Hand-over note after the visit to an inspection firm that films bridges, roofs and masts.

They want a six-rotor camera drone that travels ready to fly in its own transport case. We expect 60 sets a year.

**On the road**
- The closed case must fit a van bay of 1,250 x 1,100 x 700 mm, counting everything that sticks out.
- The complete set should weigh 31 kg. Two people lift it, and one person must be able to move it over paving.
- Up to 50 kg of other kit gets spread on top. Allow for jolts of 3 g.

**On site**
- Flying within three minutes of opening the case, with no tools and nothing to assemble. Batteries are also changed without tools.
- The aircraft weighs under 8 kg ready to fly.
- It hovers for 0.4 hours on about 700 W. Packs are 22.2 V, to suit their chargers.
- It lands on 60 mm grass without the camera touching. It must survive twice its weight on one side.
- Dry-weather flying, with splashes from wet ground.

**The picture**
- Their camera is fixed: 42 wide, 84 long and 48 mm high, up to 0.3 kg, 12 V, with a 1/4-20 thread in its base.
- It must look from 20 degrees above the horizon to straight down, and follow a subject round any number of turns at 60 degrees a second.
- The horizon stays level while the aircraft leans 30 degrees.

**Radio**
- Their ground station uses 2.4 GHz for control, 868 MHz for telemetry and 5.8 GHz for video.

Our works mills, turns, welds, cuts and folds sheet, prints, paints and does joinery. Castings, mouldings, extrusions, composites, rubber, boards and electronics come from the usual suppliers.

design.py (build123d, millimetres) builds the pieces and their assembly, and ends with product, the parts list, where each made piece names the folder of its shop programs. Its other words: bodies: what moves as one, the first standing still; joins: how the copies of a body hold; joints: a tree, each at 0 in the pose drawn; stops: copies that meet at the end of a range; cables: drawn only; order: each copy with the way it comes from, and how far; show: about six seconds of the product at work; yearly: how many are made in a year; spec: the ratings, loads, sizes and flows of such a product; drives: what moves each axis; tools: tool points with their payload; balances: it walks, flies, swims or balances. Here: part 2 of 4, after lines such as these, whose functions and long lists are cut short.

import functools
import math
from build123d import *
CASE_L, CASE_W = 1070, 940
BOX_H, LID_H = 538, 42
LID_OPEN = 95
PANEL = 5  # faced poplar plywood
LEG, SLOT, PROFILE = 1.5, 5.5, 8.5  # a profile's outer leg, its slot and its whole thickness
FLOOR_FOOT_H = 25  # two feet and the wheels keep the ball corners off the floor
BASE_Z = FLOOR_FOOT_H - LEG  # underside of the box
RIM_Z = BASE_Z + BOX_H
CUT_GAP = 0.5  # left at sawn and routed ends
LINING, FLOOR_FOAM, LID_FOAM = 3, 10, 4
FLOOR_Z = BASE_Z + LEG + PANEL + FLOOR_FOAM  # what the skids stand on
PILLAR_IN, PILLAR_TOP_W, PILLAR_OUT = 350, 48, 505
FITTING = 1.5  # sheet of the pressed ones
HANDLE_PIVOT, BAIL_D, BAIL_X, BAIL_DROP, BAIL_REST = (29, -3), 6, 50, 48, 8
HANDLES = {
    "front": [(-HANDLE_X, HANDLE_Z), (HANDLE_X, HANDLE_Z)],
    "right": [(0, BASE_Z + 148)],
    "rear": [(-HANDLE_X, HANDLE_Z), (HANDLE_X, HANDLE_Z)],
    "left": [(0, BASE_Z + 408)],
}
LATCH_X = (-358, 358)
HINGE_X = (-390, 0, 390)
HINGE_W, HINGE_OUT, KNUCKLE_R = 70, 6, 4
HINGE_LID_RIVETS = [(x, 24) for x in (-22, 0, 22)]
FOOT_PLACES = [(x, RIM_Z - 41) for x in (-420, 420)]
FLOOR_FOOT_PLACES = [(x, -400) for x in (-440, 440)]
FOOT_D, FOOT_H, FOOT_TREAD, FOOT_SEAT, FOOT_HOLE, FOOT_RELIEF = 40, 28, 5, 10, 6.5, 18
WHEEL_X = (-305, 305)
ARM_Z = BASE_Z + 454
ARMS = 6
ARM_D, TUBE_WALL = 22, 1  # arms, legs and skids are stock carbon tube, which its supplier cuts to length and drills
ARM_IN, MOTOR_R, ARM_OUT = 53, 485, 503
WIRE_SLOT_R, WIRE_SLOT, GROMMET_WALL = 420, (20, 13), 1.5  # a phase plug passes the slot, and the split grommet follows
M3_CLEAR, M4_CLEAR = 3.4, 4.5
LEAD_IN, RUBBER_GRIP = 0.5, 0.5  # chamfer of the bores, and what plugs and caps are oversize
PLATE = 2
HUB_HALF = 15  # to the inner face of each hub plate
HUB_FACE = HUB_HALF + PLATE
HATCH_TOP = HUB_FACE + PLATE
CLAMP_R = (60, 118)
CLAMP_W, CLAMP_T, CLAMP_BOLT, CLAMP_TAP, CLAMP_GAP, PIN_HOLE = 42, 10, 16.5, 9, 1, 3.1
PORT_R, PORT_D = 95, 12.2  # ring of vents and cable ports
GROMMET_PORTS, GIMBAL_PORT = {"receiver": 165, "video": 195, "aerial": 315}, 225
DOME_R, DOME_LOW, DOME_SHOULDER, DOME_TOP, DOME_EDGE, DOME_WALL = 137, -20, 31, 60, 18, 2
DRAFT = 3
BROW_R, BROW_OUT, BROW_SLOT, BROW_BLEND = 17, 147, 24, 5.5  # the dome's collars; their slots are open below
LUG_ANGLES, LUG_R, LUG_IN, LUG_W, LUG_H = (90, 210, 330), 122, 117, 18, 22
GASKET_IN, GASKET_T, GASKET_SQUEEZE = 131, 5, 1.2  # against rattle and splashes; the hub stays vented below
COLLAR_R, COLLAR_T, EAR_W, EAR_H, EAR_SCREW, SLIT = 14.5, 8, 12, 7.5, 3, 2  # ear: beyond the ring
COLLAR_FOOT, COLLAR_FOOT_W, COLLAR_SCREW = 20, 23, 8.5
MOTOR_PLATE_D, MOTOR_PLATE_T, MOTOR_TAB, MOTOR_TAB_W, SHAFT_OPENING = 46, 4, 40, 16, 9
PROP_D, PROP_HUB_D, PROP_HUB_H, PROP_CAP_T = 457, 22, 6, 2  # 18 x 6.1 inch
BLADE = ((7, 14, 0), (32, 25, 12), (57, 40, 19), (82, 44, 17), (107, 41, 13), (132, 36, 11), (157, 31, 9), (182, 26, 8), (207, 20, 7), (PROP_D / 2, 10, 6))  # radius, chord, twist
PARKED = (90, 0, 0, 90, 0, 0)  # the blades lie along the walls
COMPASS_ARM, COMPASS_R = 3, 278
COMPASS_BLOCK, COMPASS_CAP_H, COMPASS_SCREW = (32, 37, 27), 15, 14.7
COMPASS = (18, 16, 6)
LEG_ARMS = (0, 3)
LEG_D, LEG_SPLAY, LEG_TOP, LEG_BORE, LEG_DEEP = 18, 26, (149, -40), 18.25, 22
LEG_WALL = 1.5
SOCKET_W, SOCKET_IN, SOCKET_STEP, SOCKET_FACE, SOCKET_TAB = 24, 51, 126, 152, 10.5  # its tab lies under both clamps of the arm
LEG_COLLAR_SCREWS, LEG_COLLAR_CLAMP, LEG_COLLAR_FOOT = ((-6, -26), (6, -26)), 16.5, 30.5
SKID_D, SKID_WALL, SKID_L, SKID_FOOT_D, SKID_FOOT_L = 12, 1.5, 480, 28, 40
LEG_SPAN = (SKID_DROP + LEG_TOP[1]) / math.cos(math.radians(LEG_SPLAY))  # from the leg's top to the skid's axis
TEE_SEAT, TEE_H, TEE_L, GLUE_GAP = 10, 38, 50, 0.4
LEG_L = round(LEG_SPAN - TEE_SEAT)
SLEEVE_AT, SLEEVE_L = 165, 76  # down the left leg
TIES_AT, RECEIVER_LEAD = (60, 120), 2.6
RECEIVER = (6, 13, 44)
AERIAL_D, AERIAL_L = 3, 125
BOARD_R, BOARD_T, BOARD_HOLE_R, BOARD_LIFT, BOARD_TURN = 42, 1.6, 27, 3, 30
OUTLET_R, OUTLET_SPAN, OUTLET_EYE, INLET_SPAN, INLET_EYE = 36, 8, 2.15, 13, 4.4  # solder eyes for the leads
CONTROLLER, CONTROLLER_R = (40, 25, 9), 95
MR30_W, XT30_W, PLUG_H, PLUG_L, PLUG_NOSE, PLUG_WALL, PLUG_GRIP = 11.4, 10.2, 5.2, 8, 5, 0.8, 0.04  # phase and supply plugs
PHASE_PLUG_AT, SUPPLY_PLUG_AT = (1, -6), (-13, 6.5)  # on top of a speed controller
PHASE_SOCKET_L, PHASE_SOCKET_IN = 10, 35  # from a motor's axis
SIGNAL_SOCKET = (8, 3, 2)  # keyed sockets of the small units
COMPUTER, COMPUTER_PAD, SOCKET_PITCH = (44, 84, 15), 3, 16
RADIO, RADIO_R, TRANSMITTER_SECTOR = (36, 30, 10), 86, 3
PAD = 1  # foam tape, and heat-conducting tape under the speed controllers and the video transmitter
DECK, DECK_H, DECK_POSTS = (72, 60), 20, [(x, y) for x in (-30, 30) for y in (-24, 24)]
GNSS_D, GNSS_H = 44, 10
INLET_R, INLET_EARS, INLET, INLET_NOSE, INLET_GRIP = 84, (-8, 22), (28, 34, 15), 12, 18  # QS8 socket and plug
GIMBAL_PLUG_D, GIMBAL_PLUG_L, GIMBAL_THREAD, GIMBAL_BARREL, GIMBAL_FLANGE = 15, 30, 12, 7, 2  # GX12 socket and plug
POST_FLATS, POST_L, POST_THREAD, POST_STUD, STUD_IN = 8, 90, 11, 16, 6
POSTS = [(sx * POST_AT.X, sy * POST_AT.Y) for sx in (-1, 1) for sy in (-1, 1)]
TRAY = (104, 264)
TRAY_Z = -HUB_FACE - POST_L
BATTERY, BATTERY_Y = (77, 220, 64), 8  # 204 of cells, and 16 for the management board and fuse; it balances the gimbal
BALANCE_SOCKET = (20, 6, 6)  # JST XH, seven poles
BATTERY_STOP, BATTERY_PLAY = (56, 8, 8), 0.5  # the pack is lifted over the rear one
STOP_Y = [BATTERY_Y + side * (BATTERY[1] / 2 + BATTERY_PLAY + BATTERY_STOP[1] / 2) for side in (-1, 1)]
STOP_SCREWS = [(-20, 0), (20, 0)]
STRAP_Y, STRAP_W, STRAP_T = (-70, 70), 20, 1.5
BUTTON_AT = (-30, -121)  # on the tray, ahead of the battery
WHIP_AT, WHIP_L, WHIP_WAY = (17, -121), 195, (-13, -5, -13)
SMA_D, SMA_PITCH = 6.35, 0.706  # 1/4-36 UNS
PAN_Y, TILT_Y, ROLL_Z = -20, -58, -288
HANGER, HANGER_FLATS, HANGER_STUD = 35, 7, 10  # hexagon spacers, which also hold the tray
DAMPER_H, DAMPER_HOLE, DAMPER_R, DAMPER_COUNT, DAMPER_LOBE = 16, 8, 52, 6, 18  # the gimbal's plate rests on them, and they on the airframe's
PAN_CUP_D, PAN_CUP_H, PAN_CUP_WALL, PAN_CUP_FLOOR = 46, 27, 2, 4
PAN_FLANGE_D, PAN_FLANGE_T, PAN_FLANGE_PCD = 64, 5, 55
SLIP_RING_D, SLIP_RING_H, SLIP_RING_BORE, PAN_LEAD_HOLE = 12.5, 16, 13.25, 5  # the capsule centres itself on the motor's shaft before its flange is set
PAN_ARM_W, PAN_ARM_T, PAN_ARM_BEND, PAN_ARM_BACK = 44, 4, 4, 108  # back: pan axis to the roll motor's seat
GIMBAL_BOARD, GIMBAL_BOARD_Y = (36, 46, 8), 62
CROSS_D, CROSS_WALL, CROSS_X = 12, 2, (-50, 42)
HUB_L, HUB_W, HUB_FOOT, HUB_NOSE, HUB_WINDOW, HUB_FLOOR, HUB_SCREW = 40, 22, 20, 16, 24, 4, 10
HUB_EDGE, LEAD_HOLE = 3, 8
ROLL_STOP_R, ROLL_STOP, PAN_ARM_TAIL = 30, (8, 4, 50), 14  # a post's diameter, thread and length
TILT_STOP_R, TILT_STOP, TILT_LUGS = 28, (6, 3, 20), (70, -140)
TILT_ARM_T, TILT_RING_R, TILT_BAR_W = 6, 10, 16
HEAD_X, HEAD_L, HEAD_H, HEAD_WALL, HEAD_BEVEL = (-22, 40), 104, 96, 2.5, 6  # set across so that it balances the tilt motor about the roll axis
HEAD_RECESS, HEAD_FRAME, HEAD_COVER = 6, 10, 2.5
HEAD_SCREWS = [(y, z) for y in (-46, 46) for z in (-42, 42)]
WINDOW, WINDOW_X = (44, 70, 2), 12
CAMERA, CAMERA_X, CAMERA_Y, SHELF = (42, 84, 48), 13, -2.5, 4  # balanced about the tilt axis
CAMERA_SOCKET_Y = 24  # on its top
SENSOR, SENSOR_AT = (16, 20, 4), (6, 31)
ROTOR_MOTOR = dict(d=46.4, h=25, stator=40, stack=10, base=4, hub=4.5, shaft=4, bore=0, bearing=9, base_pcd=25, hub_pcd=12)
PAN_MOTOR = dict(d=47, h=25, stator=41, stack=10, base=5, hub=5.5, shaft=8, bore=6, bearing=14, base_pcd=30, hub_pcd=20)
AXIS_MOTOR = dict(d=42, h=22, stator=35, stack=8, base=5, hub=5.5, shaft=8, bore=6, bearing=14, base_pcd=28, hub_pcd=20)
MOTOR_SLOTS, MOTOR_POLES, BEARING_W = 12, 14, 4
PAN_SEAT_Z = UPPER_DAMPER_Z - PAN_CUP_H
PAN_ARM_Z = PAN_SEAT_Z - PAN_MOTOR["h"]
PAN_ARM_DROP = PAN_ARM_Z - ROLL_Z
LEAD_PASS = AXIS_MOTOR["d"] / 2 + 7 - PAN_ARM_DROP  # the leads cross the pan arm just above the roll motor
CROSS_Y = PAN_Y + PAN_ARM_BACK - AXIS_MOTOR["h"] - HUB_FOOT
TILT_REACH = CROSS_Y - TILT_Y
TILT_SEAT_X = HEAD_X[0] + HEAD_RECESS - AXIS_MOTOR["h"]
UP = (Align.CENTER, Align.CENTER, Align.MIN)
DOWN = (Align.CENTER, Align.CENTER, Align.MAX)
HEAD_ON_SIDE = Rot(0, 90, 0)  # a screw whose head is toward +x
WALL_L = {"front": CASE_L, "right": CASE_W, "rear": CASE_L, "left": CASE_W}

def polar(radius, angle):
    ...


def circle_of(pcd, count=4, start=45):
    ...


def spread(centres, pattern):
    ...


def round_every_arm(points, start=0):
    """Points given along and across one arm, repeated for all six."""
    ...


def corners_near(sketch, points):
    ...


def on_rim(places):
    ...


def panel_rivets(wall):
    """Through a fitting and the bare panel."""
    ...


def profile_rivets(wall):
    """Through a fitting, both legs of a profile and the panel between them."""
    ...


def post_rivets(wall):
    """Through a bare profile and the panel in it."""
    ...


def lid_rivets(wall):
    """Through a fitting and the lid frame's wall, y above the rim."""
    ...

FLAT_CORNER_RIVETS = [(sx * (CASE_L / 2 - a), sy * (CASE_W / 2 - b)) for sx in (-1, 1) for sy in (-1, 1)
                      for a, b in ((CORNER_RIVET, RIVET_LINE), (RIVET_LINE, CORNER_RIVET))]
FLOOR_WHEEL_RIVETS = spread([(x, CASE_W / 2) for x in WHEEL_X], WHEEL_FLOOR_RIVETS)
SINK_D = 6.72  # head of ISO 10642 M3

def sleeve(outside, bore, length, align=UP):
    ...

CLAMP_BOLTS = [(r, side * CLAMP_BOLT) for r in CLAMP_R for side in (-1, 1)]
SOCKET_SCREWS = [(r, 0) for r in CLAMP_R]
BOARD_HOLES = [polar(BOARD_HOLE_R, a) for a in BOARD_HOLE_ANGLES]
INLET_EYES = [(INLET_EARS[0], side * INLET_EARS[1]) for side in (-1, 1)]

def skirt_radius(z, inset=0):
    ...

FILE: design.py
@functools.cache
def dome_body(inset, low):
    """The dome with its six collars as one solid, inset from the outside and open down to low."""
    shoulder, rise, lean = skirt_radius(DOME_SHOULDER), DOME_TOP - DOME_SHOULDER, math.tan(math.radians(DRAFT))
    crown = (shoulder**2 + rise**2) / (2 * rise)
    with BuildPart() as collar:
        with BuildSketch(Plane.YZ.offset(LUG_IN)):
            with BuildLine():
                x, z = polar(BROW_R - inset, DRAFT)
                Polyline((-x, z), (-x - (z - low) * lean, low), (x + (z - low) * lean, low), (x, z))
                ThreePointArc((x, z), (0, BROW_R - inset), (-x, z))
            make_face()
        extrude(amount=BROW_OUT + 5 - LUG_IN)
        split(bisect_by=Plane((BROW_OUT - inset, 0, 0), z_dir=(-1, 0, -lean)))
        fillet(collar.faces().sort_by(Axis.X)[-1].edges().group_by(Axis.Z)[1:][0] + collar.faces().sort_by(Axis.X)[-1].edges().group_by(Axis.Z)[-1], DOME_WALL + 1.5 - inset)
    with BuildPart() as dome:
        with BuildSketch(Plane.XZ.rotated((0, 0, 180 / ARMS))) as half:
            Polygon((0, low), (skirt_radius(low, inset), low), (skirt_radius(DOME_TOP, inset), DOME_TOP + 1), (0, DOME_TOP + 1), align=None)
            with Locations((0, DOME_TOP - crown)):
                Circle(crown - inset, mode=Mode.INTERSECT)
            fillet(half.vertices().sort_by_distance((shoulder, DOME_SHOULDER, 0))[0], DOME_EDGE - inset)
        revolve()
        with PolarLocations(0, ARMS):
            add(collar.part)
        on_skirt = lambda p: abs(math.hypot(p.X, p.Y) - skirt_radius(p.Z, inset)) < 0.6 and low + 1 < p.Z < BROW_R + 1
        fillet(dome.edges().filter_by(lambda e: e.geom_type != GeomType.LINE and e.geom_type != GeomType.CIRCLE and on_skirt(e @ 0.5)), BROW_BLEND + inset)
    return dome.part


def make_dome():
    outside, inside = dome_body(0, DOME_LOW), dome_body(DOME_WALL, DOME_LOW - 5)
    with BuildPart() as dome:
        add(outside)
        add(inside, mode=Mode.SUBTRACT)
        with BuildSketch(*[Plane.YZ.rotated((0, 0, k * 360 / ARMS)).offset(DOME_R) for k in range(ARMS)]):  # it drops over the arms
            Circle(BROW_SLOT / 2)
            Rectangle(BROW_SLOT, 2 * BROW_R, align=(Align.CENTER, Align.MAX))
        extrude(amount=BROW_R, mode=Mode.SUBTRACT)
    return dome.part


def make_dome_lug():
    """Stands on the lower plate, about the hub's axis."""
    with BuildPart() as lug:
        with BuildSketch(Plane.XZ):
            Polygon((LUG_IN, 0), (GASKET_IN - CUT_GAP, 0), (GASKET_IN - CUT_GAP, GASKET_T), (skirt_radius(GASKET_T - HUB_HALF, DOME_WALL), GASKET_T),
                    (skirt_radius(LUG_H - HUB_HALF, DOME_WALL), LUG_H), (GASKET_IN, LUG_H), (LUG_IN, LUG_H / 2), align=None)
        revolve()
        Box(DOME_R, LUG_W, LUG_H, align=(Align.MIN, Align.CENTER, Align.MIN), mode=Mode.INTERSECT)
        with Locations((LUG_R, 0, 0)):
            Cylinder(2, 8, align=UP, mode=Mode.SUBTRACT)  # for a heat-set insert
    return lug.part


def make_dome_gasket():
    return sleeve(2 * round(skirt_radius(-HUB_HALF, DOME_WALL) + GASKET_SQUEEZE, 1), 2 * GASKET_IN, GASKET_T)


# =====================================================================================
# Aircraft: arms, motors and propellers
# =====================================================================================
def tube(d, start, end, holes=(), wall=TUBE_WALL):
    """Along x; holes are (x, diameter, side) in one wall, side -1 below and 1 above."""
    with BuildPart() as body:
        with BuildSketch(Plane.YZ.offset(start)):
            Circle(d / 2)
            Circle(d / 2 - wall, mode=Mode.SUBTRACT)
        extrude(amount=end - start)
        for x, hole, side in holes:
            with Locations((x, 0, side * d / 2)):
                Cylinder(hole / 2, d, mode=Mode.SUBTRACT)
    return body.part


COMPASS_HOLE = (COMPASS_R, 6, 1)
LEG_HOLES = [(LEG_DEEP / 2, M3_CLEAR, side) for side in (-1, 1)]


def arm_tube(more_holes=()):
    """One pin hole clocks it in the hub, the other clocks the motor on it."""
    blank = tube(ARM_D, ARM_IN, ARM_OUT, [(CLAMP_R[0], PIN_HOLE, 1), *more_holes])
    with BuildPart() as arm:
        add(blank)
        with Locations(Location((MOTOR_R, ARM_D / 2, 0), (-90, 0, 0))):
            Hole(PIN_HOLE / 2, ARM_D / 2)
        with BuildSketch():
            with Locations((WIRE_SLOT_R, 0)):
                SlotOverall(*WIRE_SLOT)
        extrude(amount=-ARM_D, mode=Mode.SUBTRACT)
    return arm.part


def make_arm_tube():
    return arm_tube()


def make_compass_arm_tube():
    return arm_tube([COMPASS_HOLE])


def make_arm_plug():
    with BuildPart() as plug:
        Cylinder(ARM_D / 2, 2.5, align=UP)
        fillet(plug.edges().group_by(Axis.Z)[-1], 1.5)
        Cylinder(ARM_D / 2 - TUBE_WALL + RUBBER_GRIP / 2, 9, align=DOWN)
        chamfer(plug.edges().group_by(Axis.Z)[0], 1)
        Cylinder(ARM_D / 2 - TUBE_WALL - 1.5, 9, align=DOWN, mode=Mode.SUBTRACT)
    return plug.part


def collar_outline(ring, foot, foot_w, disc=0, ear=True):
    """A ring with its clamping ear toward +y and a foot toward -y, which may end in a disc."""
    with BuildSketch() as side:
        Circle(ring)
        if ear:
            Rectangle(EAR_W, ring + EAR_H, align=(Align.CENTER, Align.MIN))
        Rectangle(foot_w, foot, align=(Align.CENTER, Align.MAX))
        if disc:
            with Locations((0, -foot)):
                Circle(disc)
        fillet(side.vertices().filter_by(lambda v: abs(v.X) > 1 and abs(abs(v.X) - EAR_W / 2) * abs(abs(v.X) - foot_w / 2) < 1e-6), 1.6)
    return side.sketch


# Jaws of the slit collars: y of the slit's end, y of the screw, width across both
MOTOR_JAWS, TILT_JAWS = [(ring + EAR_H, ring + EAR_SCREW, EAR_W) for ring in (COLLAR_R, TILT_RING_R)]
LEG_JAWS = (-LEG_COLLAR_FOOT, -LEG_COLLAR_CLAMP, COLLAR_FOOT_W)
ROOT_JAWS = (CLAMP_W / 2, CLAMP_BOLT, 2 * HUB_HALF)


def slit_collar(outline, jaws, bore, thick):
    end, screw, wide = jaws
    with BuildPart() as collar:
        extrude(outline, thick / 2, both=True)
        Hole(bore / 2)
        chamfer(collar.edges(Select.LAST).filter_by(GeomType.CIRCLE), LEAD_IN)
        with Locations((0, end / 2, 0)):
            Box(SLIT, abs(end), thick, mode=Mode.SUBTRACT)
        with Locations(Location((0, screw, 0), (0, 90, 0))):
            Cylinder(M3_CLEAR / 2, wide, align=UP, mode=Mode.SUBTRACT)
            Cylinder(1.5, wide, align=DOWN, mode=Mode.SUBTRACT)
    return collar.part


COLLAR_TAP = 9.5  # depth of the threads in the foot


def motor_collar_outline():
    return collar_outline(COLLAR_R, COLLAR_FOOT, COLLAR_FOOT_W + 2)


def make_motor_collar():
    blank = slit_collar(motor_collar_outline(), MOTOR_JAWS, ARM_D, COLLAR_T)
    with BuildPart() as collar:
        add(blank)
        with Locations(*[Location((side * COLLAR_SCREW, -COLLAR_FOOT, 0), (90, 0, 0)) for side in (-1, 1)]):
            Hole(1.5, COLLAR_TAP)
        with Locations(Pos(COLLAR_R, 0, 0) * HEAD_ON_SIDE):
            Hole(1.5, COLLAR_R)  # M3, for the set screw that pins it to the arm
    return collar.part


MOTOR_PLATE_SINKS = [(0, -COLLAR_SCREW), (0, COLLAR_SCREW)]


def make_motor_plate():
    """The motor's seat is at z = 0 and faces down; the tab points to the hub."""
    with BuildPart() as plate:
        with BuildSketch() as plan:
            Circle(MOTOR_PLATE_D / 2)
            Rectangle(MOTOR_TAB, MOTOR_TAB_W, align=(Align.MAX, Align.CENTER))
            fillet(plan.vertices().filter_by(lambda v: v.X < 0), 3.5)
        extrude(amount=MOTOR_PLATE_T)
        Hole(SHAFT_OPENING / 2)
        with Locations(*circle_of(ROTOR_MOTOR["base_pcd"])):
            Hole(M3_CLEAR / 2)
        with Locations(*[Location((x, y, 0), (180, 0, 0)) for x, y in MOTOR_PLATE_SINKS]):
            CounterSinkHole(M3_CLEAR / 2, SINK_D / 2, counter_sink_angle=90)
    return plate.part


def bearing_seats(m):
    return 1.5, m["h"] - m["hub"] - 0.5 - BEARING_W


def motor_base(m):
    """The mounting face is at z = 0, the bell toward +z."""
    rim = m["d"] / 2 if m["bore"] else m["stator"] / 2
    low, high = bearing_seats(m)
    with BuildPart() as base:
        with BuildSketch():
            Circle(rim)
            if not m["bore"]:
                with PolarLocations(rim, 4):
                    Circle(0.34 * rim, mode=Mode.SUBTRACT)  # air and lead openings
        extrude(amount=m["base"])
        Cylinder(m["bearing"] / 2 + 2, high + BEARING_W, align=UP)  # tube that carries the stator
        Hole(m["bearing"] / 2 - 0.6)
        with Locations((0, 0, low + BEARING_W), (0, 0, high + low + BEARING_W)):
            Cylinder(m["bearing"] / 2, low + BEARING_W, align=DOWN, mode=Mode.SUBTRACT)
        with Locations(*circle_of(m["base_pcd"])):
            Hole(1.5)
    return base.part


def motor_stator(m):
    low, high = m["base"] + 1.3, m["h"] - m["hub"] - 0.7
    core, tips = m["bearing"] / 2 + 2, m["stator"] / 2
    with BuildPart() as stator:
        with Locations((0, 0, (low + high) / 2)):
            Cylinder(tips, m["stack"])  # laminations
            Cylinder(tips - 1.5, high - low)  # coils
            Hole(core)
            with PolarLocations(core + 2, MOTOR_SLOTS, 15):
                Box(tips, 1.4, high - low, align=(Align.MIN, Align.CENTER, Align.CENTER), mode=Mode.SUBTRACT)
    return stator.part


def motor_bell(m):
    gap, h = m["stator"] / 2 + 0.3, m["h"]
    boss = m["hub_pcd"] / 2 + 3
    with BuildPart() as bell:
        with BuildSketch(Plane.XY.offset(m["base"] + 0.5)):
            Circle(m["d"] / 2)
            Circle(gap, mode=Mode.SUBTRACT)
            with PolarLocations(gap, MOTOR_POLES, 10):
                Rectangle(3, 2, mode=Mode.SUBTRACT)  # between the magnets
        extrude(amount=h - m["base"] - 3)
        with BuildSketch(Plane.XY.offset(h - 2.5)):
            Circle(m["d"] / 2)
            if not m["bore"]:
                with PolarLocations((boss + gap) / 2, 6, 30):
                    Circle((gap - boss) / 2 - 1, mode=Mode.SUBTRACT)  # air windows
        extrude(amount=1.5)
        with Locations((0, 0, h)):
            Cylinder(boss, m["hub"], align=DOWN)
            with Locations(*circle_of(m["hub_pcd"])):
                Hole(1.5, m["hub"])
        with Locations((0, 0, 0.5)):
            Cylinder(m["shaft"] / 2, h - 0.5 if m["bore"] else h + 4.5, align=UP)
            Cylinder(m["shaft"] / 2 + 1, 0.9, align=UP)  # retaining clip
        if m["bore"]:
            Hole(m["bore"] / 2)
    return bell.part


def motor_bearing(m):
    return sleeve(m["bearing"], m["shaft"] + 0.04, BEARING_W)


def make_motor_encoder():
    return sleeve(24, AXIS_MOTOR["bearing"] + 4, 0.8)


def propeller(hand):
    """The hub's seat is at z = 0; hand 1 turns anticlockwise as seen from above."""
    with BuildPart() as blade:
        for radius, chord, twist in BLADE:
            thick = max(1.2, 4.8 - radius / 45)
            with BuildSketch(Plane((radius, 0, -PROP_HUB_H / 2), x_dir=(0, *polar(1, hand * twist)), z_dir=(1, 0, 0))):
                with BuildLine():  # cambered aerofoil, fullest behind the leading edge
                    nose, tail = (hand * chord / 2, 0), (-hand * chord / 2, 0)
                    Spline(nose, (hand * chord / 5, 0.6 * thick), tail)
                    Spline(tail, (hand * chord / 5, -0.4 * thick), nose)
                make_face()
        loft()
    with BuildPart() as prop:
        Cylinder(PROP_HUB_D / 2, PROP_HUB_H, align=DOWN)
        with PolarLocations(0, 2):
            add(blade.part)
        Hole(ROTOR_MOTOR["shaft"] / 2 + 0.02)
        with Locations(*circle_of(ROTOR_MOTOR["hub_pcd"], 2, 90)):
            Hole(1.6)
    return prop.part


def make_propeller_cap():
    with BuildPart() as cap:
        Cylinder(PROP_HUB_D / 2 - 1, PROP_CAP_T, align=UP)
        with Locations(*circle_of(ROTOR_MOTOR["hub_pcd"], 2, 90)):
            Hole(M3_CLEAR / 2)
    return cap.part


def compass_half(low, high, screw_hole, depth):
    with BuildPart() as half:
        with BuildSketch(Plane.XY.offset(low)):
            RectangleRounded(*COMPASS_BLOCK[:2], 2)
        extrude(amount=high - low)
        Cylinder(ARM_D / 2, 2 * COMPASS_BLOCK[0], rotation=(0, 90, 0), mode=Mode.SUBTRACT)
        with Locations((0, -COMPASS_SCREW, low), (0, COMPASS_SCREW, low)):
            Cylinder(screw_hole / 2, depth, align=UP, mode=Mode.SUBTRACT)
    return half.part


COMPASS_ROOF = COMPASS_BLOCK[2] - 3


def make_compass_housing():
    blank = compass_half(CLAMP_GAP / 2, COMPASS_BLOCK[2], 2.3, 12)
    with BuildPart() as housing:
        add(blank)
        fillet(housing.edges().group_by(Axis.Z)[-1], 1.5)
        Box(COMPASS[0] + 2, COMPASS[1] + 2, COMPASS_ROOF, align=UP, mode=Mode.SUBTRACT)
    return housing.part


def make_compass_cap():
    return compass_half(-COMPASS_CAP_H, -CLAMP_GAP / 2, M3_CLEAR, COMPASS_CAP_H)


# =====================================================================================
# Aircraft: landing gear
# =====================================================================================
def along_leg(down, out):
    """A point in the leg's upright plane, measured from the leg's top."""
    a, b = polar(down, LEG_SPLAY - 90), polar(out, LEG_SPLAY)
    return LEG_TOP[0] + a[0] + b[0], LEG_TOP[1] + a[1] + b[1]


SOCKET_TAP = 9.5


def make_leg_socket():
    """x outward from the hub's axis, y up."""
    shelf, under, boss = along_leg(-1, 12), -HUB_FACE - SOCKET_TAB, along_leg(-12, -12)
    with BuildPart() as socket:
        with BuildSketch() as side:
            hollows = [(SOCKET_STEP, DOME_LOW - 1), (SOCKET_FACE, shelf[1]), boss, (SOCKET_STEP - 2, under)]
            Polygon((SOCKET_IN, -HUB_FACE), (SOCKET_IN, under), hollows[3], hollows[2], along_leg(LEG_DEEP, -12), along_leg(LEG_DEEP, 12), shelf, hollows[1],
                    (SOCKET_FACE, DOME_LOW - 1), hollows[0], (SOCKET_STEP, -HUB_FACE), align=None)
            fillet(corners_near(side, hollows), 3.2)
        extrude(amount=SOCKET_W / 2, both=True)
        with Locations(*[Location((x, -HUB_FACE, 0), (90, 0, 0)) for x in CLAMP_R]):
            Hole(M3_CLEAR / 2, SOCKET_TAB)
        with Locations(*[Location((SOCKET_FACE, y, z), (0, 90, 0)) for z, y in LEG_COLLAR_SCREWS]):
            Hole(1.5, SOCKET_TAP)
        with Locations(Plane((*LEG_TOP, 0), z_dir=(*polar(1, LEG_SPLAY - 90), 0))):
            with Locations((0, 0, LEG_DEEP)):
                CounterSinkHole(LEG_BORE / 2, LEG_BORE / 2 + LEAD_IN, LEG_DEEP, 90)
        with Locations(along_leg(LEG_DEEP / 2, 0)):
            Hole(M3_CLEAR / 2)
    return socket.part


def leg_collar_outline():
    return collar_outline(COLLAR_R, LEG_COLLAR_FOOT, COLLAR_FOOT_W, ear=False)


def make_leg_collar():
    blank = slit_collar(leg_collar_outline(), LEG_JAWS, ARM_D, COLLAR_T)
    with BuildPart() as collar:
        add(blank)
        with Locations(*LEG_COLLAR_SCREWS):
            Hole(M3_CLEAR / 2)
    return collar.part


def make_leg_tube():
    return tube(LEG_D, 0, LEG_L, LEG_HOLES, LEG_WALL)


def make_skid():
    return tube(SKID_D, -SKID_L / 2, SKID_L / 2, wall=SKID_WALL)


def make_skid_tee():
    """The skid runs along y, the leg comes down z."""
    with BuildPart() as tee:
        Cylinder(SKID_D / 2 + 3, TEE_L, rotation=(90, 0, 0))
        with Locations((0, 0, TEE_SEAT)):
            Cylinder(LEG_D / 2 + 3, TEE_H - TEE_SEAT, align=UP)
            Cone(SKID_D / 2 + 2, LEG_D / 2 + 3, TEE_SEAT, align=DOWN)
        with Locations(*[Plane((0, side * TEE_L / 2, 0), z_dir=(0, side, 0)) for side in (-1, 1)]):
            CounterSinkHole((SKID_D + GLUE_GAP) / 2, SKID_D / 2 + 1, TEE_L / 2 + 1, 90)
        with Locations((0, 0, TEE_H)):
            CounterSinkHole((LEG_D + GLUE_GAP) / 2, LEG_D / 2 + 1, TEE_H - LEG_SPAN + LEG_L, 90)
    return tee.part


def make_skid_foot():
    """The skid ends at z = 0."""
    with BuildPart() as foot:
        with Locations((0, 0, 5)):
            Cylinder(SKID_FOOT_D / 2, SKID_FOOT_L, align=DOWN)
        fillet(foot.edges().filter_by(GeomType.CIRCLE), 3)
        Cylinder((SKID_D - RUBBER_GRIP) / 2, SKID_FOOT_L, align=DOWN, mode=Mode.SUBTRACT)
    return foot.part


RECEIVER_AT = Pos(LEG_D / 2 + 2 + RECEIVER[0] / 2, 0, -RECEIVER[2] - 4)  # in the sleeve's coordinates
AERIAL_AT = Pos(-LEG_D / 2 - 9, 0, 8 - SLEEVE_L) * Rot(0, LEG_SPLAY, 0)


def make_leg_sleeve():
    """Hangs down from z = 0; the receiver's pocket is on the outer side."""
    with BuildPart() as holder:
        Cylinder(LEG_D / 2 + 2, SLEEVE_L, align=DOWN)
        with BuildSketch(Plane.XY.offset(-2)):
            with Locations((RECEIVER_AT.position.X - 2, 0)):
                RectangleRounded(RECEIVER[0] + 8, RECEIVER[1] + 4, 3)
        extrude(amount=-RECEIVER[2] - 4)
        with Locations((-LEG_D / 2 - 4, 0, 8 - SLEEVE_L)):
            Box(9, 5, 9)
        with Locations(AERIAL_AT):
            Cylinder(4, 12)
            Hole((AERIAL_D + GLUE_GAP) / 2, 12)
        with Locations(RECEIVER_AT):
            Box(RECEIVER[0] + GLUE_GAP, RECEIVER[1] + GLUE_GAP, 2 * RECEIVER[2], align=UP, mode=Mode.SUBTRACT)
        with Locations(Location((0, 0, -SLEEVE_L), (180, 0, 0))):
            CounterSinkHole((LEG_D + GLUE_GAP) / 2, LEG_D / 2 + 1, SLEEVE_L, 90)
    return holder.part


def make_cable_tie():
    """Round the leg, and the lead on its -y side."""
    with BuildPart() as tie:
        for grow, mode in ((1, Mode.ADD), (0, Mode.SUBTRACT)):
            with BuildSketch():
                Circle(LEG_D / 2 + grow)
                with Locations((0, -(LEG_D + RECEIVER_LEAD) / 2)):
                    Circle(RECEIVER_LEAD / 2 + 0.2 + grow)
            extrude(amount=1.25, both=True, mode=mode)
        with Locations((-LEG_D / 2 - 0.5, 0, 0)):
            Box(3.5, 4.5, 4.5, align=(Align.MAX, Align.CENTER, Align.CENTER))
    return tie.part


def make_receiver_aerial():
    with BuildPart() as aerial:
        with Locations((0, 0, 6)):
            Cylinder(AERIAL_D / 2, AERIAL_L, align=DOWN)
        fillet(aerial.edges().group_by(Axis.Z)[0], 1)
    return aerial.part


# =====================================================================================
# Aircraft: electrics and battery
# =====================================================================================
OUTLETS = [[(Rot(0, 0, k * 360 / ARMS) * Pos(OUTLET_R, side * OUTLET_SPAN / 2)).position for side in (1, -1)] for k in range(ARMS)]  # plus, minus
INLETS = [(5, INLET_SPAN / 2), (5, -INLET_SPAN / 2)]
BOARD_PLUGS = {"computer": (28, -2), "video": (-26, 16), "gimbal": (-28.5, -3)}


def make_power_board():
    with BuildPart() as board:
        Cylinder(BOARD_R, BOARD_T, align=UP)
        with Locations(*BOARD_HOLES):
            Hole(1.6)
        with Locations(*INLETS):
            Hole(INLET_EYE / 2)
        with Locations(*[eye for pair in OUTLETS for eye in pair]):
            Hole(OUTLET_EYE / 2)
    return board.part


def block(size, corner=2):
    with BuildPart() as body:
        with BuildSketch():
            RectangleRounded(size[0], size[1], corner)
        extrude(amount=size[2])
    return body.part


def keyed_section(wide, inset=0):
    """Of an MR30 or XT30 plug: two bevels let it in one way only."""
    with BuildSketch() as section:
        Rectangle(wide - 2 * inset, PLUG_H - 2 * inset)
        chamfer(section.vertices().group_by(Axis.X)[-1], 1.2)
    return section.sketch


def keyed_plug(wide):
    """The socket's mouth is at x = 0 and faces -x."""
    grip, nose = keyed_section(wide), keyed_section(wide, PLUG_WALL - PLUG_GRIP / 2)
    with BuildPart() as plug:
        extrude(Plane.YZ * grip, -PLUG_L)
        extrude(Plane.YZ * nose, PLUG_NOSE)
    return plug.part


def make_phase_socket():
    shell, mouth = keyed_section(MR30_W), keyed_section(MR30_W, PLUG_WALL)
    with BuildPart() as socket:
        extrude(Plane.YZ * shell, PHASE_SOCKET_L)
        extrude(Plane.YZ * mouth, PLUG_NOSE, mode=Mode.SUBTRACT)
    return socket.part


def plug_seat(at):
    """On top of a speed controller; the plug comes from above."""
    return Pos(*at, CONTROLLER[2]) * Rot(0, 90, 0)


def make_speed_controller():
    """Its heat spreader is the underside."""
    mouths = [plug_seat(at) * (Plane.YZ * keyed_section(plug, PLUG_WALL)) for at, plug in ((PHASE_PLUG_AT, MR30_W), (SUPPLY_PLUG_AT, XT30_W))]
    with BuildPart() as unit:
        with BuildSketch():
            RectangleRounded(*CONTROLLER[:2], 1)
        extrude(amount=CONTROLLER[2])
        for mouth in mouths:
            extrude(mouth, PLUG_NOSE, mode=Mode.SUBTRACT)
    return unit.part


def socketed(size, sockets):
    """A small unit with keyed sockets in its sides: x, y and the way that each faces."""
    blank = block(size)
    with BuildPart() as unit:
        add(blank)
        with Locations(*[Pos(x, y, size[2] / 2) * Rot(0, 0, facing + 90) * Rot(90, 0, 0) for x, y, facing in sockets]):
            Box(*SIGNAL_SOCKET, align=DOWN, mode=Mode.SUBTRACT)
    return unit.part


def make_video_transmitter():
    return socketed(RADIO, [(x, RADIO[1] / 2, 90) for x in (0, 10)])


def make_gimbal_controller():
    return socketed(GIMBAL_BOARD, [(0, GIMBAL_BOARD[1] / 2, 90), *[(x, -GIMBAL_BOARD[1] / 2, -90) for x in (-9, 0, 9)]])


def make_attitude_sensor():
    return socketed(SENSOR, [(-SENSOR[0] / 2, 0, 180)])


def make_gimbal_socket():
    """The lower plate's underside is at z = 0."""
    with BuildPart() as socket:
        Cylinder(GIMBAL_THREAD / 2, GIMBAL_BARREL, align=UP)
        Cylinder(GIMBAL_PLUG_D / 2, GIMBAL_FLANGE, align=DOWN)
        with Locations((0, 0, -GIMBAL_FLANGE)):
            Cylinder(GIMBAL_THREAD / 2, GIMBAL_BARREL, align=DOWN)
            Cylinder(GIMBAL_THREAD / 2 - 1.5, GIMBAL_BARREL, align=DOWN, mode=Mode.SUBTRACT)
    return socket.part


def make_gimbal_plug():
    """With its coupling ring screwed home against the socket's flange."""
    with BuildPart() as plug:
        with Locations((0, 0, -GIMBAL_FLANGE)):
            Cylinder(GIMBAL_PLUG_D / 2, GIMBAL_BARREL + 2, align=DOWN)
            Cylinder(GIMBAL_THREAD / 2 - 0.5, GIMBAL_PLUG_L, align=DOWN)
            Cylinder(GIMBAL_THREAD / 2, GIMBAL_BARREL + 0.5, align=DOWN, mode=Mode.SUBTRACT)
        with Locations((0, 0, -GIMBAL_FLANGE - 1)):
            Cylinder(GIMBAL_THREAD / 2 - 1.6, GIMBAL_BARREL, align=DOWN)
    return plug.part


def make_flight_computer():
    with BuildPart() as unit:
        with BuildSketch():
            RectangleRounded(*COMPUTER[:2], 5)
        extrude(amount=COMPUTER[2])
        chamfer(unit.edges().group_by(Axis.Z)[-1], 1.5)
        with Locations((0, 0, COMPUTER[2] / 2)):
            with GridLocations(COMPUTER[0], SOCKET_PITCH, 2, 5):
                Box(1, 8, 5, mode=Mode.SUBTRACT)  # keyed sockets
            with GridLocations(12, COMPUTER[1], 3, 2):
                Box(8, 1, 5, mode=Mode.SUBTRACT)
    return unit.part


def make_satellite_receiver():
    with BuildPart() as unit:
        Cylinder(GNSS_D / 2, GNSS_H, align=UP)
        fillet(unit.edges().group_by(Axis.Z)[-1], 3)
    return unit.part


def make_arming_button():
    """The panel's front is at z = 0."""
    with BuildPart() as body:
        Cylinder(7, 1.5, align=UP)
        chamfer(body.edges().group_by(Axis.Z)[-1], 0.8)
        Cylinder(4.5, 1.8, align=UP)
        Cylinder(6, 12, align=DOWN)
        Cylinder(5, 18, align=DOWN)
        with Locations((-2.5, 0, -18), (2.5, 0, -18)):
            Box(0.5, 2.2, 5, align=DOWN)
    return body.part


def make_battery_socket():
    """QS8 socket, hung under z = 0, with its mouth toward +x."""
    long, wide, high = INLET
    with BuildPart() as socket:
        Box(long, wide, high, align=DOWN)
        with BuildSketch():
            with Locations((INLET_EARS[0], 0)):
                SlotCenterToCenter(2 * INLET_EARS[1], 8, rotation=90)
        extrude(amount=-6)
        with Locations((long / 2, 0, -high / 2)):
            Box(2 * INLET_NOSE, wide - 3, high - 3, mode=Mode.SUBTRACT)
        with Locations(*INLET_EYES):
            Hole(1.5)
    return socket.part


def make_battery_plug():
    long, wide, high = INLET
    with BuildPart() as plug:
        with Locations((long / 2, 0, -high / 2)):
            Box(2 * INLET_NOSE, wide - 3 + PLUG_GRIP, high - 3 + PLUG_GRIP)
            Box(INLET_GRIP, wide, high - 1, align=(Align.MIN, Align.CENTER, Align.CENTER))
    return plug.part


def make_tray_post():
    """M4 below, M3 above."""
    with BuildPart() as post:
        with BuildSketch():
            RegularPolygon(POST_FLATS / 2, 6, major_radius=False)
        extrude(amount=POST_L)
        Hole(2, POST_THREAD)
        with Locations((0, 0, POST_L)):
            Hole(1.5, POST_THREAD)
    return post.part


def make_hanger_spacer():
    """Its shoulder is at z = 0, and its stud points up."""
    with BuildPart() as spacer:
        with BuildSketch():
            RegularPolygon(HANGER_FLATS / 2, 6, major_radius=False)
        extrude(amount=-HANGER)
        Cylinder(2, HANGER_STUD, align=UP)
        with Locations((0, 0, -HANGER)):
            Hole(2, POST_THREAD)
    return spacer.part


def make_battery_tray():
    with BuildPart() as tray:
        with BuildSketch():
            RectangleRounded(*TRAY, 10)
            with GridLocations(0, 64, 1, 3):
                RectangleRounded(54, 52, 8, mode=Mode.SUBTRACT)
            with Locations(*[(side * (BATTERY[0] / 2 + 1.5), y) for side in (-1, 1) for y in STRAP_Y]):
                SlotOverall(STRAP_W + 6, 4, rotation=90, mode=Mode.SUBTRACT)
        extrude(amount=PLATE)
        with Locations(*POSTS):
            Hole(M4_CLEAR / 2)
        with Locations(*spread([(0, y) for y in STOP_Y], STOP_SCREWS)):
            Hole(M3_CLEAR / 2)
        with Locations(WHIP_AT):
            Hole(3.25)  # SMA socket
        with Locations(BUTTON_AT):
            Hole(PORT_D / 2)
    return tray.part


def make_battery_stop():
    with BuildPart() as stop:
        Box(*BATTERY_STOP, align=UP)
        chamfer(stop.edges().group_by(Axis.Z)[-1], 1)
        with Locations(*STOP_SCREWS):
            Hole(1.15)
    return stop.part


def make_battery():
    with BuildPart() as pack:
        Box(*BATTERY, align=UP)
        fillet(pack.edges(), 3)
        with Locations(Location((-BATTERY[0] / 4, BATTERY[1] / 2, 0.75 * BATTERY[2]), (-90, 0, 0))):
            Box(*BALANCE_SOCKET, align=DOWN, mode=Mode.SUBTRACT)  # for the charger's balance lead
    return pack.part


def make_battery_strap():
    """From the tray's underside, z = 0, over the battery."""
    high = PLATE + PAD + BATTERY[2]
    with BuildPart() as strap:
        with BuildSketch(Plane.XZ):
            with Locations((0, high / 2)):
                RectangleRounded(BATTERY[0] + 2 * STRAP_T, high + 2 * STRAP_T, 2)
                RectangleRounded(BATTERY[0], high, 0.5, mode=Mode.SUBTRACT)
        extrude(amount=STRAP_W / 2, both=True)
    return strap.part


def make_battery_pad():
    return block((BATTERY[0] - 2 * CUT_GAP, BATTERY[1], PAD))


def make_controller_pad():
    return block((RADIO[0], CONTROLLER[1] - 2, PAD))


def make_computer_pad():
    return block((COMPUTER[0] - 4, COMPUTER[1] - 8, COMPUTER_PAD))


def make_module_pad():
    return block((RADIO[1], RADIO[1] - 2, PAD))


WHIP_KNUCKLE = 16  # under the tray


def make_aerial_socket():
    """The tray's underside is at z = 0."""
    with BuildPart() as socket:
        Cylinder(SMA_D / 2, 9, align=UP)
        with BuildSketch():
            RegularPolygon(5, 6, major_radius=False)
        extrude(amount=-WHIP_KNUCKLE / 2)
    return socket.part


def make_whip_aerial():
    with BuildPart() as whip:
        with Locations((0, 0, -WHIP_KNUCKLE)):
            Cylinder(4, WHIP_KNUCKLE / 2, align=UP)
            Sphere(5.5)
        with BuildSketch(Plane((0, 0, -WHIP_KNUCKLE), x_dir=Vector(WHIP_WAY).cross(Vector(0, 0, 1)), z_dir=Vector(WHIP_WAY).cross(Vector(WHIP_WAY).cross(Vector(0, 0, -1))))):
            Polygon((0, 0), (4.5, 0), (4.5, 0.6 * WHIP_L), (3, 0.7 * WHIP_L), (2, WHIP_L), (0, WHIP_L), align=None)
        revolve(axis=Axis((0, 0, -WHIP_KNUCKLE), WHIP_WAY))
    return whip.part


# =====================================================================================
# Gimbal
# =====================================================================================
DAMPERS = circle_of(2 * DAMPER_R, DAMPER_COUNT, 0)  # about the pan axis
HANGERS = [(x, y - PAN_Y) for x, y in POSTS]


def make_upper_damper_plate():
    """Carries the gimbal; its lobes lie between the hangers."""
    centre = PAN_FLANGE_D / 2 + 1
    with BuildPart() as plate:
        with BuildSketch() as plan:
            Circle(centre)
            with PolarLocations(DAMPER_R / 2, DAMPER_COUNT):
                SlotCenterToCenter(DAMPER_R, DAMPER_LOBE)
            fillet(plan.vertices().filter_by(lambda v: abs(math.hypot(v.X, v.Y) - centre) < 1e-3), 3)
        extrude(amount=PLATE)
        Hole(PAN_CUP_D / 2 - PAN_CUP_WALL)
        with Locations(*DAMPERS):
            Hole(DAMPER_HOLE / 2)
        with Locations(*circle_of(PAN_FLANGE_PCD, 4, 0)):
            Hole(M3_CLEAR / 2)
    return plate.part


def make_lower_damper_plate():
    """Hangs on the airframe; the pan housing passes through it, and the upper plate can't."""
    x, y = HANGERS[-1]
    with BuildPart() as plate:
        with BuildSketch():
            Circle(DAMPER_R + DAMPER_LOBE / 2)
            with Locations(*[Pos(side * x / 2, y / 2) * Rot(0, 0, math.degrees(math.atan2(y, side * x))) for side in (-1, 1)]):
                SlotCenterToCenter(math.hypot(x, y), DAMPER_LOBE + 6)
        extrude(amount=PLATE)
        Hole(PAN_FLANGE_D / 2 + 4)
        with Locations(*DAMPERS):
            Hole(DAMPER_HOLE / 2)
        with Locations(*HANGERS):
            Hole(M4_CLEAR / 2)
    return plate.part


def make_damper():
    """Between the plates' faces at z = 0 and DAMPER_H."""
    with BuildPart() as damper:
        with Locations((0, 0, DAMPER_H / 2)):
            Cylinder(8.5, DAMPER_H)
            fillet(damper.edges().filter_by(GeomType.CIRCLE), 3)
            Cylinder(DAMPER_HOLE / 2, DAMPER_H + 2 * PLATE)
        with Locations((0, 0, -PLATE - 1), (0, 0, DAMPER_H + PLATE + 1)):
            Cylinder(5.5, 2)
        Hole(2.5)
    return damper.part


def make_pan_housing():
    """The pan motor's seat is at z = 0."""
    with BuildPart() as cup:
        Cylinder(PAN_CUP_D / 2, PAN_CUP_H, align=UP)
        with Locations((0, 0, PAN_CUP_H)):
            Cylinder(PAN_FLANGE_D / 2, PAN_FLANGE_T, align=DOWN)
            CounterBoreHole(SLIP_RING_BORE / 2, PAN_CUP_D / 2 - PAN_CUP_WALL, PAN_CUP_H - PAN_CUP_FLOOR)
        rims = cup.edges().filter_by(GeomType.CIRCLE).group_by(Axis.Z)
        chamfer([rims[1].sort_by(SortBy.RADIUS)[0], rims[-1].sort_by(SortBy.RADIUS)[0]], LEAD_IN)
        with Locations(*circle_of(PAN_MOTOR["base_pcd"])):
            Hole(M3_CLEAR / 2)
        with Locations(*circle_of(PAN_FLANGE_PCD, 4, 0)):
            Hole(1.5)
        with Locations((0, -PAN_MOTOR["base_pcd"] / 2)):
            Hole(PAN_LEAD_HOLE / 2)
    return cup.part

def make_slip_ring_capsule():
    with BuildPart() as capsule:
        with Locations((0, 0, 0.5)):
            Cylinder(SLIP_RING_D / 2, SLIP_RING_H, align=UP)
        with Locations((0, 0, PAN_CUP_FLOOR)):
            Cylinder(10, 1.5, align=UP)
        Cylinder(PAN_MOTOR["bore"] / 2 + 0.05, 12, align=UP, mode=Mode.SUBTRACT)
    return capsule.part


def make_slip_ring_rotor():
    with BuildPart() as rotor:
        with Locations((0, 0, 11.9)):
            Cylinder(PAN_MOTOR["bore"] / 2 - 0.03, 20, align=DOWN)
    return rotor.part


PAN_ARM_TOP_HOLES = [(0, 0, LEAD_HOLE), (0, 34, 16), (0, 84, 16), *[(x, y, M3_CLEAR) for x, y in circle_of(PAN_MOTOR["hub_pcd"])]]  # x, y, diameter
PAN_ARM_LEG_HOLES = [(0, -32, 16), (0, -56, 16), (0, LEAD_PASS, LEAD_HOLE), (0, -PAN_ARM_DROP, LEAD_HOLE), (0, -PAN_ARM_DROP - ROLL_STOP_R, M4_CLEAR),
                     *[(x, z - PAN_ARM_DROP, M3_CLEAR) for x, z in circle_of(AXIS_MOTOR["base_pcd"])]]  # x, z, diameter


def make_pan_arm():
    """The pan motor's hub seats on z = 0."""
    back, low = PAN_ARM_BACK + PAN_ARM_T, -PAN_ARM_DROP - PAN_ARM_TAIL
    with BuildPart() as arm:
        with BuildSketch(Plane.YZ) as side:
            Polygon((0, 0), (0, -PAN_ARM_T), (PAN_ARM_BACK, -PAN_ARM_T), (PAN_ARM_BACK, low), (back, low), (back, 0), align=None)
            fillet(corners_near(side, [(back, 0)]), PAN_ARM_BEND + PAN_ARM_T)
            fillet(corners_near(side, [(PAN_ARM_BACK, -PAN_ARM_T)]), PAN_ARM_BEND)
        extrude(amount=PAN_ARM_W / 2, both=True)
        with Locations((0, 0, 0), Location((0, back, low), (-90, 0, 0))):
            Cylinder(PAN_ARM_W / 2, PAN_ARM_T, align=DOWN)
        for x, y, d in PAN_ARM_TOP_HOLES:
            with Locations((x, y, 0)):
                Hole(d / 2, PAN_ARM_T)
        for x, z, d in PAN_ARM_LEG_HOLES:
            with Locations(Location((x, back, z), (-90, 0, 0))):
                Hole(d / 2, PAN_ARM_T)
    return arm.part


def lead_bush(length):
    with BuildPart() as bush:
        Cylinder(LEAD_HOLE / 2 + 1, 0.8, align=UP)
        Cylinder(LEAD_HOLE / 2 - 0.1, length, align=DOWN)
        Hole(PAN_MOTOR["bore"] / 2)
    return bush.part


HUB_CHEEK_Z = (HUB_L + HUB_WINDOW) / 4


def make_roll_hub():
    """The cross tube runs along z; the roll motor is toward -y."""
    with BuildPart() as hub:
        with BuildSketch() as side:
            with Locations((0, (HUB_NOSE - HUB_FOOT) / 2)):
                Rectangle(HUB_W, HUB_NOSE + HUB_FOOT)
            fillet(side.vertices().group_by(Axis.Y)[-1], HUB_EDGE)
        extrude(amount=HUB_L / 2, both=True)
        Hole(CROSS_D / 2)
        chamfer(hub.edges(Select.LAST).filter_by(GeomType.CIRCLE), LEAD_IN)
        with Locations((0, HUB_FLOOR - HUB_FOOT, 0)):
            Box(HUB_W, 2 * HUB_FOOT, HUB_WINDOW, align=(Align.CENTER, Align.MIN, Align.CENTER), mode=Mode.SUBTRACT)
        Box(SLIT, HUB_NOSE, HUB_L, align=(Align.CENTER, Align.MIN, Align.CENTER), mode=Mode.SUBTRACT)
        with Locations(Location((0, -HUB_FOOT, 0), (90, 0, 0))):
            Hole(LEAD_HOLE / 2, HUB_FLOOR)
            with Locations(*circle_of(AXIS_MOTOR["hub_pcd"])):
                Hole(M3_CLEAR / 2, HUB_FLOOR)
        with Locations(*[Location((0, HUB_SCREW, side * HUB_CHEEK_Z), (0, 90, 0)) for side in (-1, 1)]):
            Cylinder(M3_CLEAR / 2, HUB_W, align=UP, mode=Mode.SUBTRACT)
            Cylinder(1.5, HUB_W, align=DOWN, mode=Mode.SUBTRACT)
    return hub.part


def make_cross_tube():
    return tube(CROSS_D, *CROSS_X, [(TILT_SEAT_X - TILT_ARM_T / 2, PIN_HOLE, -1)], CROSS_WALL)  # the hole is for the tilt arm's pin


def tilt_arm_outline():
    return collar_outline(TILT_RING_R, TILT_REACH, TILT_BAR_W, AXIS_MOTOR["d"] / 2)


def make_tilt_arm():
    blank = slit_collar(tilt_arm_outline(), TILT_JAWS, CROSS_D, TILT_ARM_T)
    with BuildPart() as arm:
        add(blank)
        with BuildSketch():
            start, end = TILT_RING_R + 6, TILT_REACH - TILT_STOP_R - 8
            with Locations((0, -(start + end) / 2)):
                SlotOverall(end - start, 8, rotation=90)
        extrude(amount=TILT_ARM_T, both=True, mode=Mode.SUBTRACT)
        with Locations(Pos(TILT_RING_R, 0, 0) * HEAD_ON_SIDE):
            Hole(1.5, TILT_RING_R)  # M3, for the set screw that pins it to the cross tube
        with Locations((0, -TILT_REACH)):
            Hole(LEAD_HOLE / 2)
            with Locations(*circle_of(AXIS_MOTOR["base_pcd"]), (0, TILT_STOP_R)):
                Hole(M3_CLEAR / 2)
    return arm.part


HEAD_SEAT, HEAD_OPEN = HEAD_X[0] + HEAD_RECESS, HEAD_X[1] - HEAD_COVER
SHELF_TOP = -CAMERA[2] / 2


def make_camera_housing():
    """About the crossing of the roll and tilt axes; it looks along -y and is open toward +x."""
    front = WINDOW[2] + HEAD_WALL
    with BuildPart() as housing:
        with BuildSketch(Plane.YZ.offset(HEAD_X[0])):
            RectangleRounded(HEAD_L, HEAD_H, 4)
        extrude(amount=HEAD_OPEN - HEAD_X[0])
        with Locations(*[Location((HEAD_X[0], 0, side * HEAD_H / 2), (0, 45, 0)) for side in (-1, 1)]):
            Box(HEAD_BEVEL * math.sqrt(2), 2 * HEAD_L, HEAD_BEVEL * math.sqrt(2), mode=Mode.SUBTRACT)
        with BuildSketch(Plane.YZ.offset(HEAD_X[0])):  # the tilt motor sits in this recess
            RectangleRounded(HEAD_L - 2 * HEAD_FRAME, HEAD_H - 2 * HEAD_FRAME - 4, 3)
        extrude(amount=HEAD_RECESS, mode=Mode.SUBTRACT)
        with BuildSketch(Plane.YZ.offset(HEAD_X[0])):  # lugs that meet the tilt stop
            with Locations(*[polar(TILT_STOP_R, angle) for angle in TILT_LUGS]):
                Circle(4)
        extrude(amount=HEAD_RECESS)
        with BuildSketch(Plane.YZ.offset(HEAD_SEAT + HEAD_WALL)):
            with Locations((WINDOW[2] / 2, 0)):
                Rectangle(HEAD_L - HEAD_WALL - front, HEAD_H - 2 * HEAD_WALL)
            with Locations(*HEAD_SCREWS):
                RectangleRounded(9, 9, 2, mode=Mode.SUBTRACT)  # screw bosses
        extrude(amount=HEAD_OPEN - HEAD_SEAT, mode=Mode.SUBTRACT)
        with BuildSketch(Plane.YZ.offset(HEAD_SEAT + HEAD_WALL)):  # shelf on two ribs
            with Locations((0, SHELF_TOP)):
                Rectangle(40, HEAD_H / 2 + SHELF_TOP - 1, align=(Align.CENTER, Align.MAX))
            with Locations((0, SHELF_TOP - SHELF)):
                Rectangle(40 - 2 * HEAD_WALL, HEAD_H, align=(Align.CENTER, Align.MAX), mode=Mode.SUBTRACT)
        extrude(amount=HEAD_OPEN - HEAD_SEAT - HEAD_WALL - 1)
        with BuildSketch(Plane.XY.offset(SHELF_TOP)):  # balancing slot for the 1/4-20 camera screw
            with Locations((CAMERA_X, CAMERA_Y)):
                SlotOverall(14, 6.8, rotation=90)
        extrude(amount=-SHELF, mode=Mode.SUBTRACT)
        with Locations((CAMERA_X, CAMERA_Y, -HEAD_H / 2)):
            Hole(6.5, HEAD_WALL)
        with Locations(Location((WINDOW_X, -HEAD_L / 2, 0), (90, 0, 0))):
            Box(WINDOW[0] + 1, WINDOW[1] + 1, WINDOW[2], align=DOWN, mode=Mode.SUBTRACT)
            Box(WINDOW[0] - 6, WINDOW[1] - 6, front, align=DOWN, mode=Mode.SUBTRACT)
        with Locations(Plane.YZ.offset(HEAD_SEAT)):
            Hole(4, HEAD_WALL)
            with Locations(*circle_of(AXIS_MOTOR["hub_pcd"])):
                Hole(M3_CLEAR / 2, HEAD_WALL)
        with Locations(Plane.YZ.offset(HEAD_OPEN)):
            with Locations(*HEAD_SCREWS):
                Hole(0.85, 9)
    return housing.part


def make_camera_cover():
    with BuildPart() as cover:
        with BuildSketch():
            RectangleRounded(HEAD_L, HEAD_H, 4)
        extrude(amount=HEAD_COVER)
        chamfer(cover.edges().group_by(Axis.Z)[-1], 1.5)
        with Locations(*HEAD_SCREWS):
            Hole(1.25)
    return cover.part


def make_camera():
    """Zoom block camera on its 1/4-20 socket."""
    wide, long, high = CAMERA
    with BuildPart() as camera:
        with Locations((0, 10, 0)):
            Box(wide, long - 20, high, align=UP)
        fillet(camera.edges().filter_by(Axis.Y), 3)
        with Locations(Location((0, -long / 2, high / 2), (90, 0, 0))):
            Cylinder(18, 20, align=DOWN)
            Cylinder(15, 2, align=DOWN, mode=Mode.SUBTRACT)
        Cylinder(6.35 / 2, 6.5, align=UP, mode=Mode.SUBTRACT)
        with Locations((0, CAMERA_SOCKET_Y, high)):
            Box(*SIGNAL_SOCKET, align=DOWN, mode=Mode.SUBTRACT)
    return camera.part


# =====================================================================================
# Places: one list for each piece, in the order of its copies
# =====================================================================================
FLIP = Rot(180, 0, 0)
WALLS = {name: Rot(0, 0, 90 * k) * Pos(0, -(CASE_W, CASE_L)[k % 2] / 2, 0) * Rot(90, 0, 0) for k, name in enumerate(WALL_L)}
HINGE_AT = (0, CASE_W / 2 + HINGE_OUT, RIM_Z)
LID = Pos(HINGE_AT) * Rot(-LID_OPEN, 0, 0) * Pos(HINGE_AT).inverse()
LID_WALLS = {name: LID * wall * Pos(0, RIM_Z) for name, wall in WALLS.items()}
LYING = Rot(-90, 0, 0)  # from a wall's axes to a profile's
PANEL_FACE, LINING_FACE = -LEG - PANEL, -LEG - PANEL - LINING


def frame(origin, x, z):
    return Location(Plane(origin, x_dir=x, z_dir=z))


def on(place, points, z=0, turn=Rot(0, 0, 0)):
    return [place * Pos(p[0], p[1], z) * turn for p in map(tuple, points)]


def each(places, *offsets):
    return [place * offset for place in places for offset in offsets]


def on_walls(holes, z, walls=WALLS):
    return [at for name, wall in walls.items() for at in on(wall, holes(name), z)]


FRONT, RIGHT, REAR, LEFT = WALLS.values()
HANDLE_PLACES = on_walls(HANDLES.get, -LEG)
BAILS = each(HANDLE_PLACES, Pos(0, *HANDLE_PIVOT) * Rot(-BAIL_REST, 0, 0))
LATCH_PLACES = on(FRONT, on_rim(LATCH_X), -LEG)
HINGE_PLACES = on(REAR, on_rim(HINGE_X))
WHEEL_PLACES = on(REAR, [(x, BASE_Z) for x in WHEEL_X])
SIDE_FEET, FLOOR_FEET = on(LEFT, FOOT_PLACES, -LEG), on(Pos(0, 0, 0), FLOOR_FOOT_PLACES, FLOOR_FOOT_H, FLIP)
FEET = SIDE_FEET + FLOOR_FEET
PILLARS = [Rot(0, 0, a) * Pos(PILLAR_IN, 0, FLOOR_Z) * Rot(90, 0, 0) for a in (0, 180)]

HUB = Pos(0, 0, ARM_Z)
ARM_PLACES = [HUB * Rot(0, 0, k * 360 / ARMS) for k in range(ARMS)]
SECTORS = each(ARM_PLACES, Rot(0, 0, 180 / ARMS))  # between the arms
ON_TUBE = frame((0, 0, 0), (0, 1, 0), (1, 0, 0))  # z along an arm, y up
MOTOR_SEATS = each(ARM_PLACES, Pos(MOTOR_R, 0, -COLLAR_FOOT - MOTOR_PLATE_T))
PROPS = [Pos(seat.position) * Pos(0, 0, -ROTOR_MOTOR["h"]) * Rot(0, 0, park) for seat, park in zip(MOTOR_SEATS, PARKED)]
PHASE_SOCKETS = each(MOTOR_SEATS, Pos(-PHASE_SOCKET_IN, 0, -PLUG_H / 2))
CONTROLLERS = each(SECTORS, Pos(CONTROLLER_R, 0, PAD - HUB_HALF))
ROOT_CLAMPS = each(ARM_PLACES, *[Pos(r, 0, 0) * ON_TUBE * Rot(0, 0, 90) for r in CLAMP_R])
MOTOR_COLLARS = each(ARM_PLACES, Pos(MOTOR_R, 0, 0) * ON_TUBE)
LEG_SIDES = [ARM_PLACES[k] for k in LEG_ARMS]
LEG_COLLARS = each(LEG_SIDES, Pos(SOCKET_FACE + COLLAR_T / 2, 0, 0) * ON_TUBE)
LEGS = each(LEG_SIDES, Pos(LEG_TOP[0], 0, LEG_TOP[1]) * Rot(0, -LEG_SPLAY, 0))
TEES = each(LEGS, Pos(0, 0, -LEG_SPAN))
SLEEVE = LEGS[1] * Pos(0, 0, -SLEEVE_AT)
COMPASS_PLACE = ARM_PLACES[COMPASS_ARM] * Pos(COMPASS_R, 0, 0)
BOARD = SECTORS[0] * Pos(0, 0, BOARD_LIFT - HUB_HALF)
INLET_PLACE = SECTORS[0] * Pos(INLET_R, 0, -HUB_FACE)
LUGS = [HUB * Rot(0, 0, a) * Pos(0, 0, -HUB_HALF) for a in LUG_ANGLES]
BUTTON = HUB * Pos(*BUTTON_AT, TRAY_Z)
RADIO_AT = HUB * Pos(RADIO_R, 0, HUB_FACE)
TRANSMITTER_AT = SECTORS[TRANSMITTER_SECTOR] * Pos(RADIO_R, 0, -HUB_FACE) * FLIP  # in the open air, under the hub
GIMBAL_SOCKET = HUB * Rot(0, 0, GIMBAL_PORT) * Pos(PORT_R, 0, -HUB_FACE)
BATTERY_STOPS = on(HUB, [(0, y) for y in STOP_Y], TRAY_Z)
CLAMP_FEET = [at for at in round_every_arm(CLAMP_BOLTS) if all(math.dist((at.X, at.Y), post) > 1 for post in POSTS)]
DECK_TOP = HATCH_TOP + DECK_H + PLATE
WHIP = HUB * Pos(*WHIP_AT, TRAY_Z - PLATE)

PAN_AXIS = HUB * Pos(0, PAN_Y, 0)
PAN_MOTOR_AT = PAN_AXIS * Pos(0, 0, PAN_SEAT_Z) * FLIP
PAN_ARM_AT = PAN_AXIS * Pos(0, 0, PAN_ARM_Z)
GIMBAL_BOARD_AT = PAN_ARM_AT * Pos(0, GIMBAL_BOARD_Y, -PAN_ARM_T) * FLIP
ROLL_MOTOR_AT = HUB * Pos(0, PAN_Y + PAN_ARM_BACK, ROLL_Z) * Rot(90, 0, 0)
ROLL_HUB_AT = HUB * frame((0, CROSS_Y, ROLL_Z), (0, 0, 1), (1, 0, 0))
TILT_ARM_AT = HUB * frame((TILT_SEAT_X - TILT_ARM_T / 2, CROSS_Y, ROLL_Z), (0, 0, -1), (1, 0, 0))
TILT_MOTOR_AT = HUB * Pos(TILT_SEAT_X, TILT_Y, ROLL_Z) * Rot(0, 90, 0)
ROLL_STOP_AT = ROLL_MOTOR_AT * Pos(0, -ROLL_STOP_R)
TILT_STOP_AT = TILT_MOTOR_AT * Pos(0, TILT_STOP_R)
HEAD = HUB * Pos(0, TILT_Y, ROLL_Z)
COVER_AT = HEAD * Location(Plane.YZ.offset(HEAD_OPEN))
ROTOR_BASES = each(MOTOR_SEATS, FLIP)
AXIS_MOTORS = [ROLL_MOTOR_AT, TILT_MOTOR_AT]


def bearings(m, motors):
    return each(motors, *[Pos(0, 0, z) for z in bearing_seats(m)])


def jaw_screw(jaws):
    _, screw, wide = jaws
    return Pos(wide / 2, screw, 0) * HEAD_ON_SIDE


# Screws and rivets by the job that they do: piece, places
# Screws in tapped metal go in with threadlocker, and the clamp bolts take 0.4 N m; neither is drawn
FASTENERS = {
    "fittings": ("Panel rivet", on_walls(panel_rivets, 0) + on(Pos(0, 0, BASE_Z), FLOOR_WHEEL_RIVETS, 0, FLIP)),
    "corners": ("Profile rivet", on_walls(profile_rivets, FITTING) + on(Pos(0, 0, BASE_Z), FLAT_CORNER_RIVETS, -FITTING, FLIP)),
    "lid top": ("Profile rivet", on(LID, FLAT_CORNER_RIVETS, RIM_Z + LID_H + FITTING)),
    "posts": ("Post rivet", on_walls(post_rivets, 0)),
    "lid sides": ("Lid rivet", on_walls(lambda wall: [h for h in lid_rivets(wall) if wall != "rear" or h[1] != HINGE_LID_RIVETS[0][1]], FITTING, LID_WALLS)),
    "lid hinges": ("Lid rivet", on(LID_WALLS["rear"], spread([(x, 0) for x in HINGE_X], HINGE_LID_RIVETS), FITTING)),
    "feet": ("Foot screw", each(FEET, Pos(0, 0, FOOT_SEAT))),
    "tray posts": ("Post stud", on(HUB, POSTS, STUD_IN - HUB_HALF - POST_STUD, FLIP)),
    "leg sockets": ("Cap screw M3x16", [at for side in LEG_SIDES for at in on(side, SOCKET_SCREWS, -HUB_FACE - SOCKET_TAB, FLIP)]),
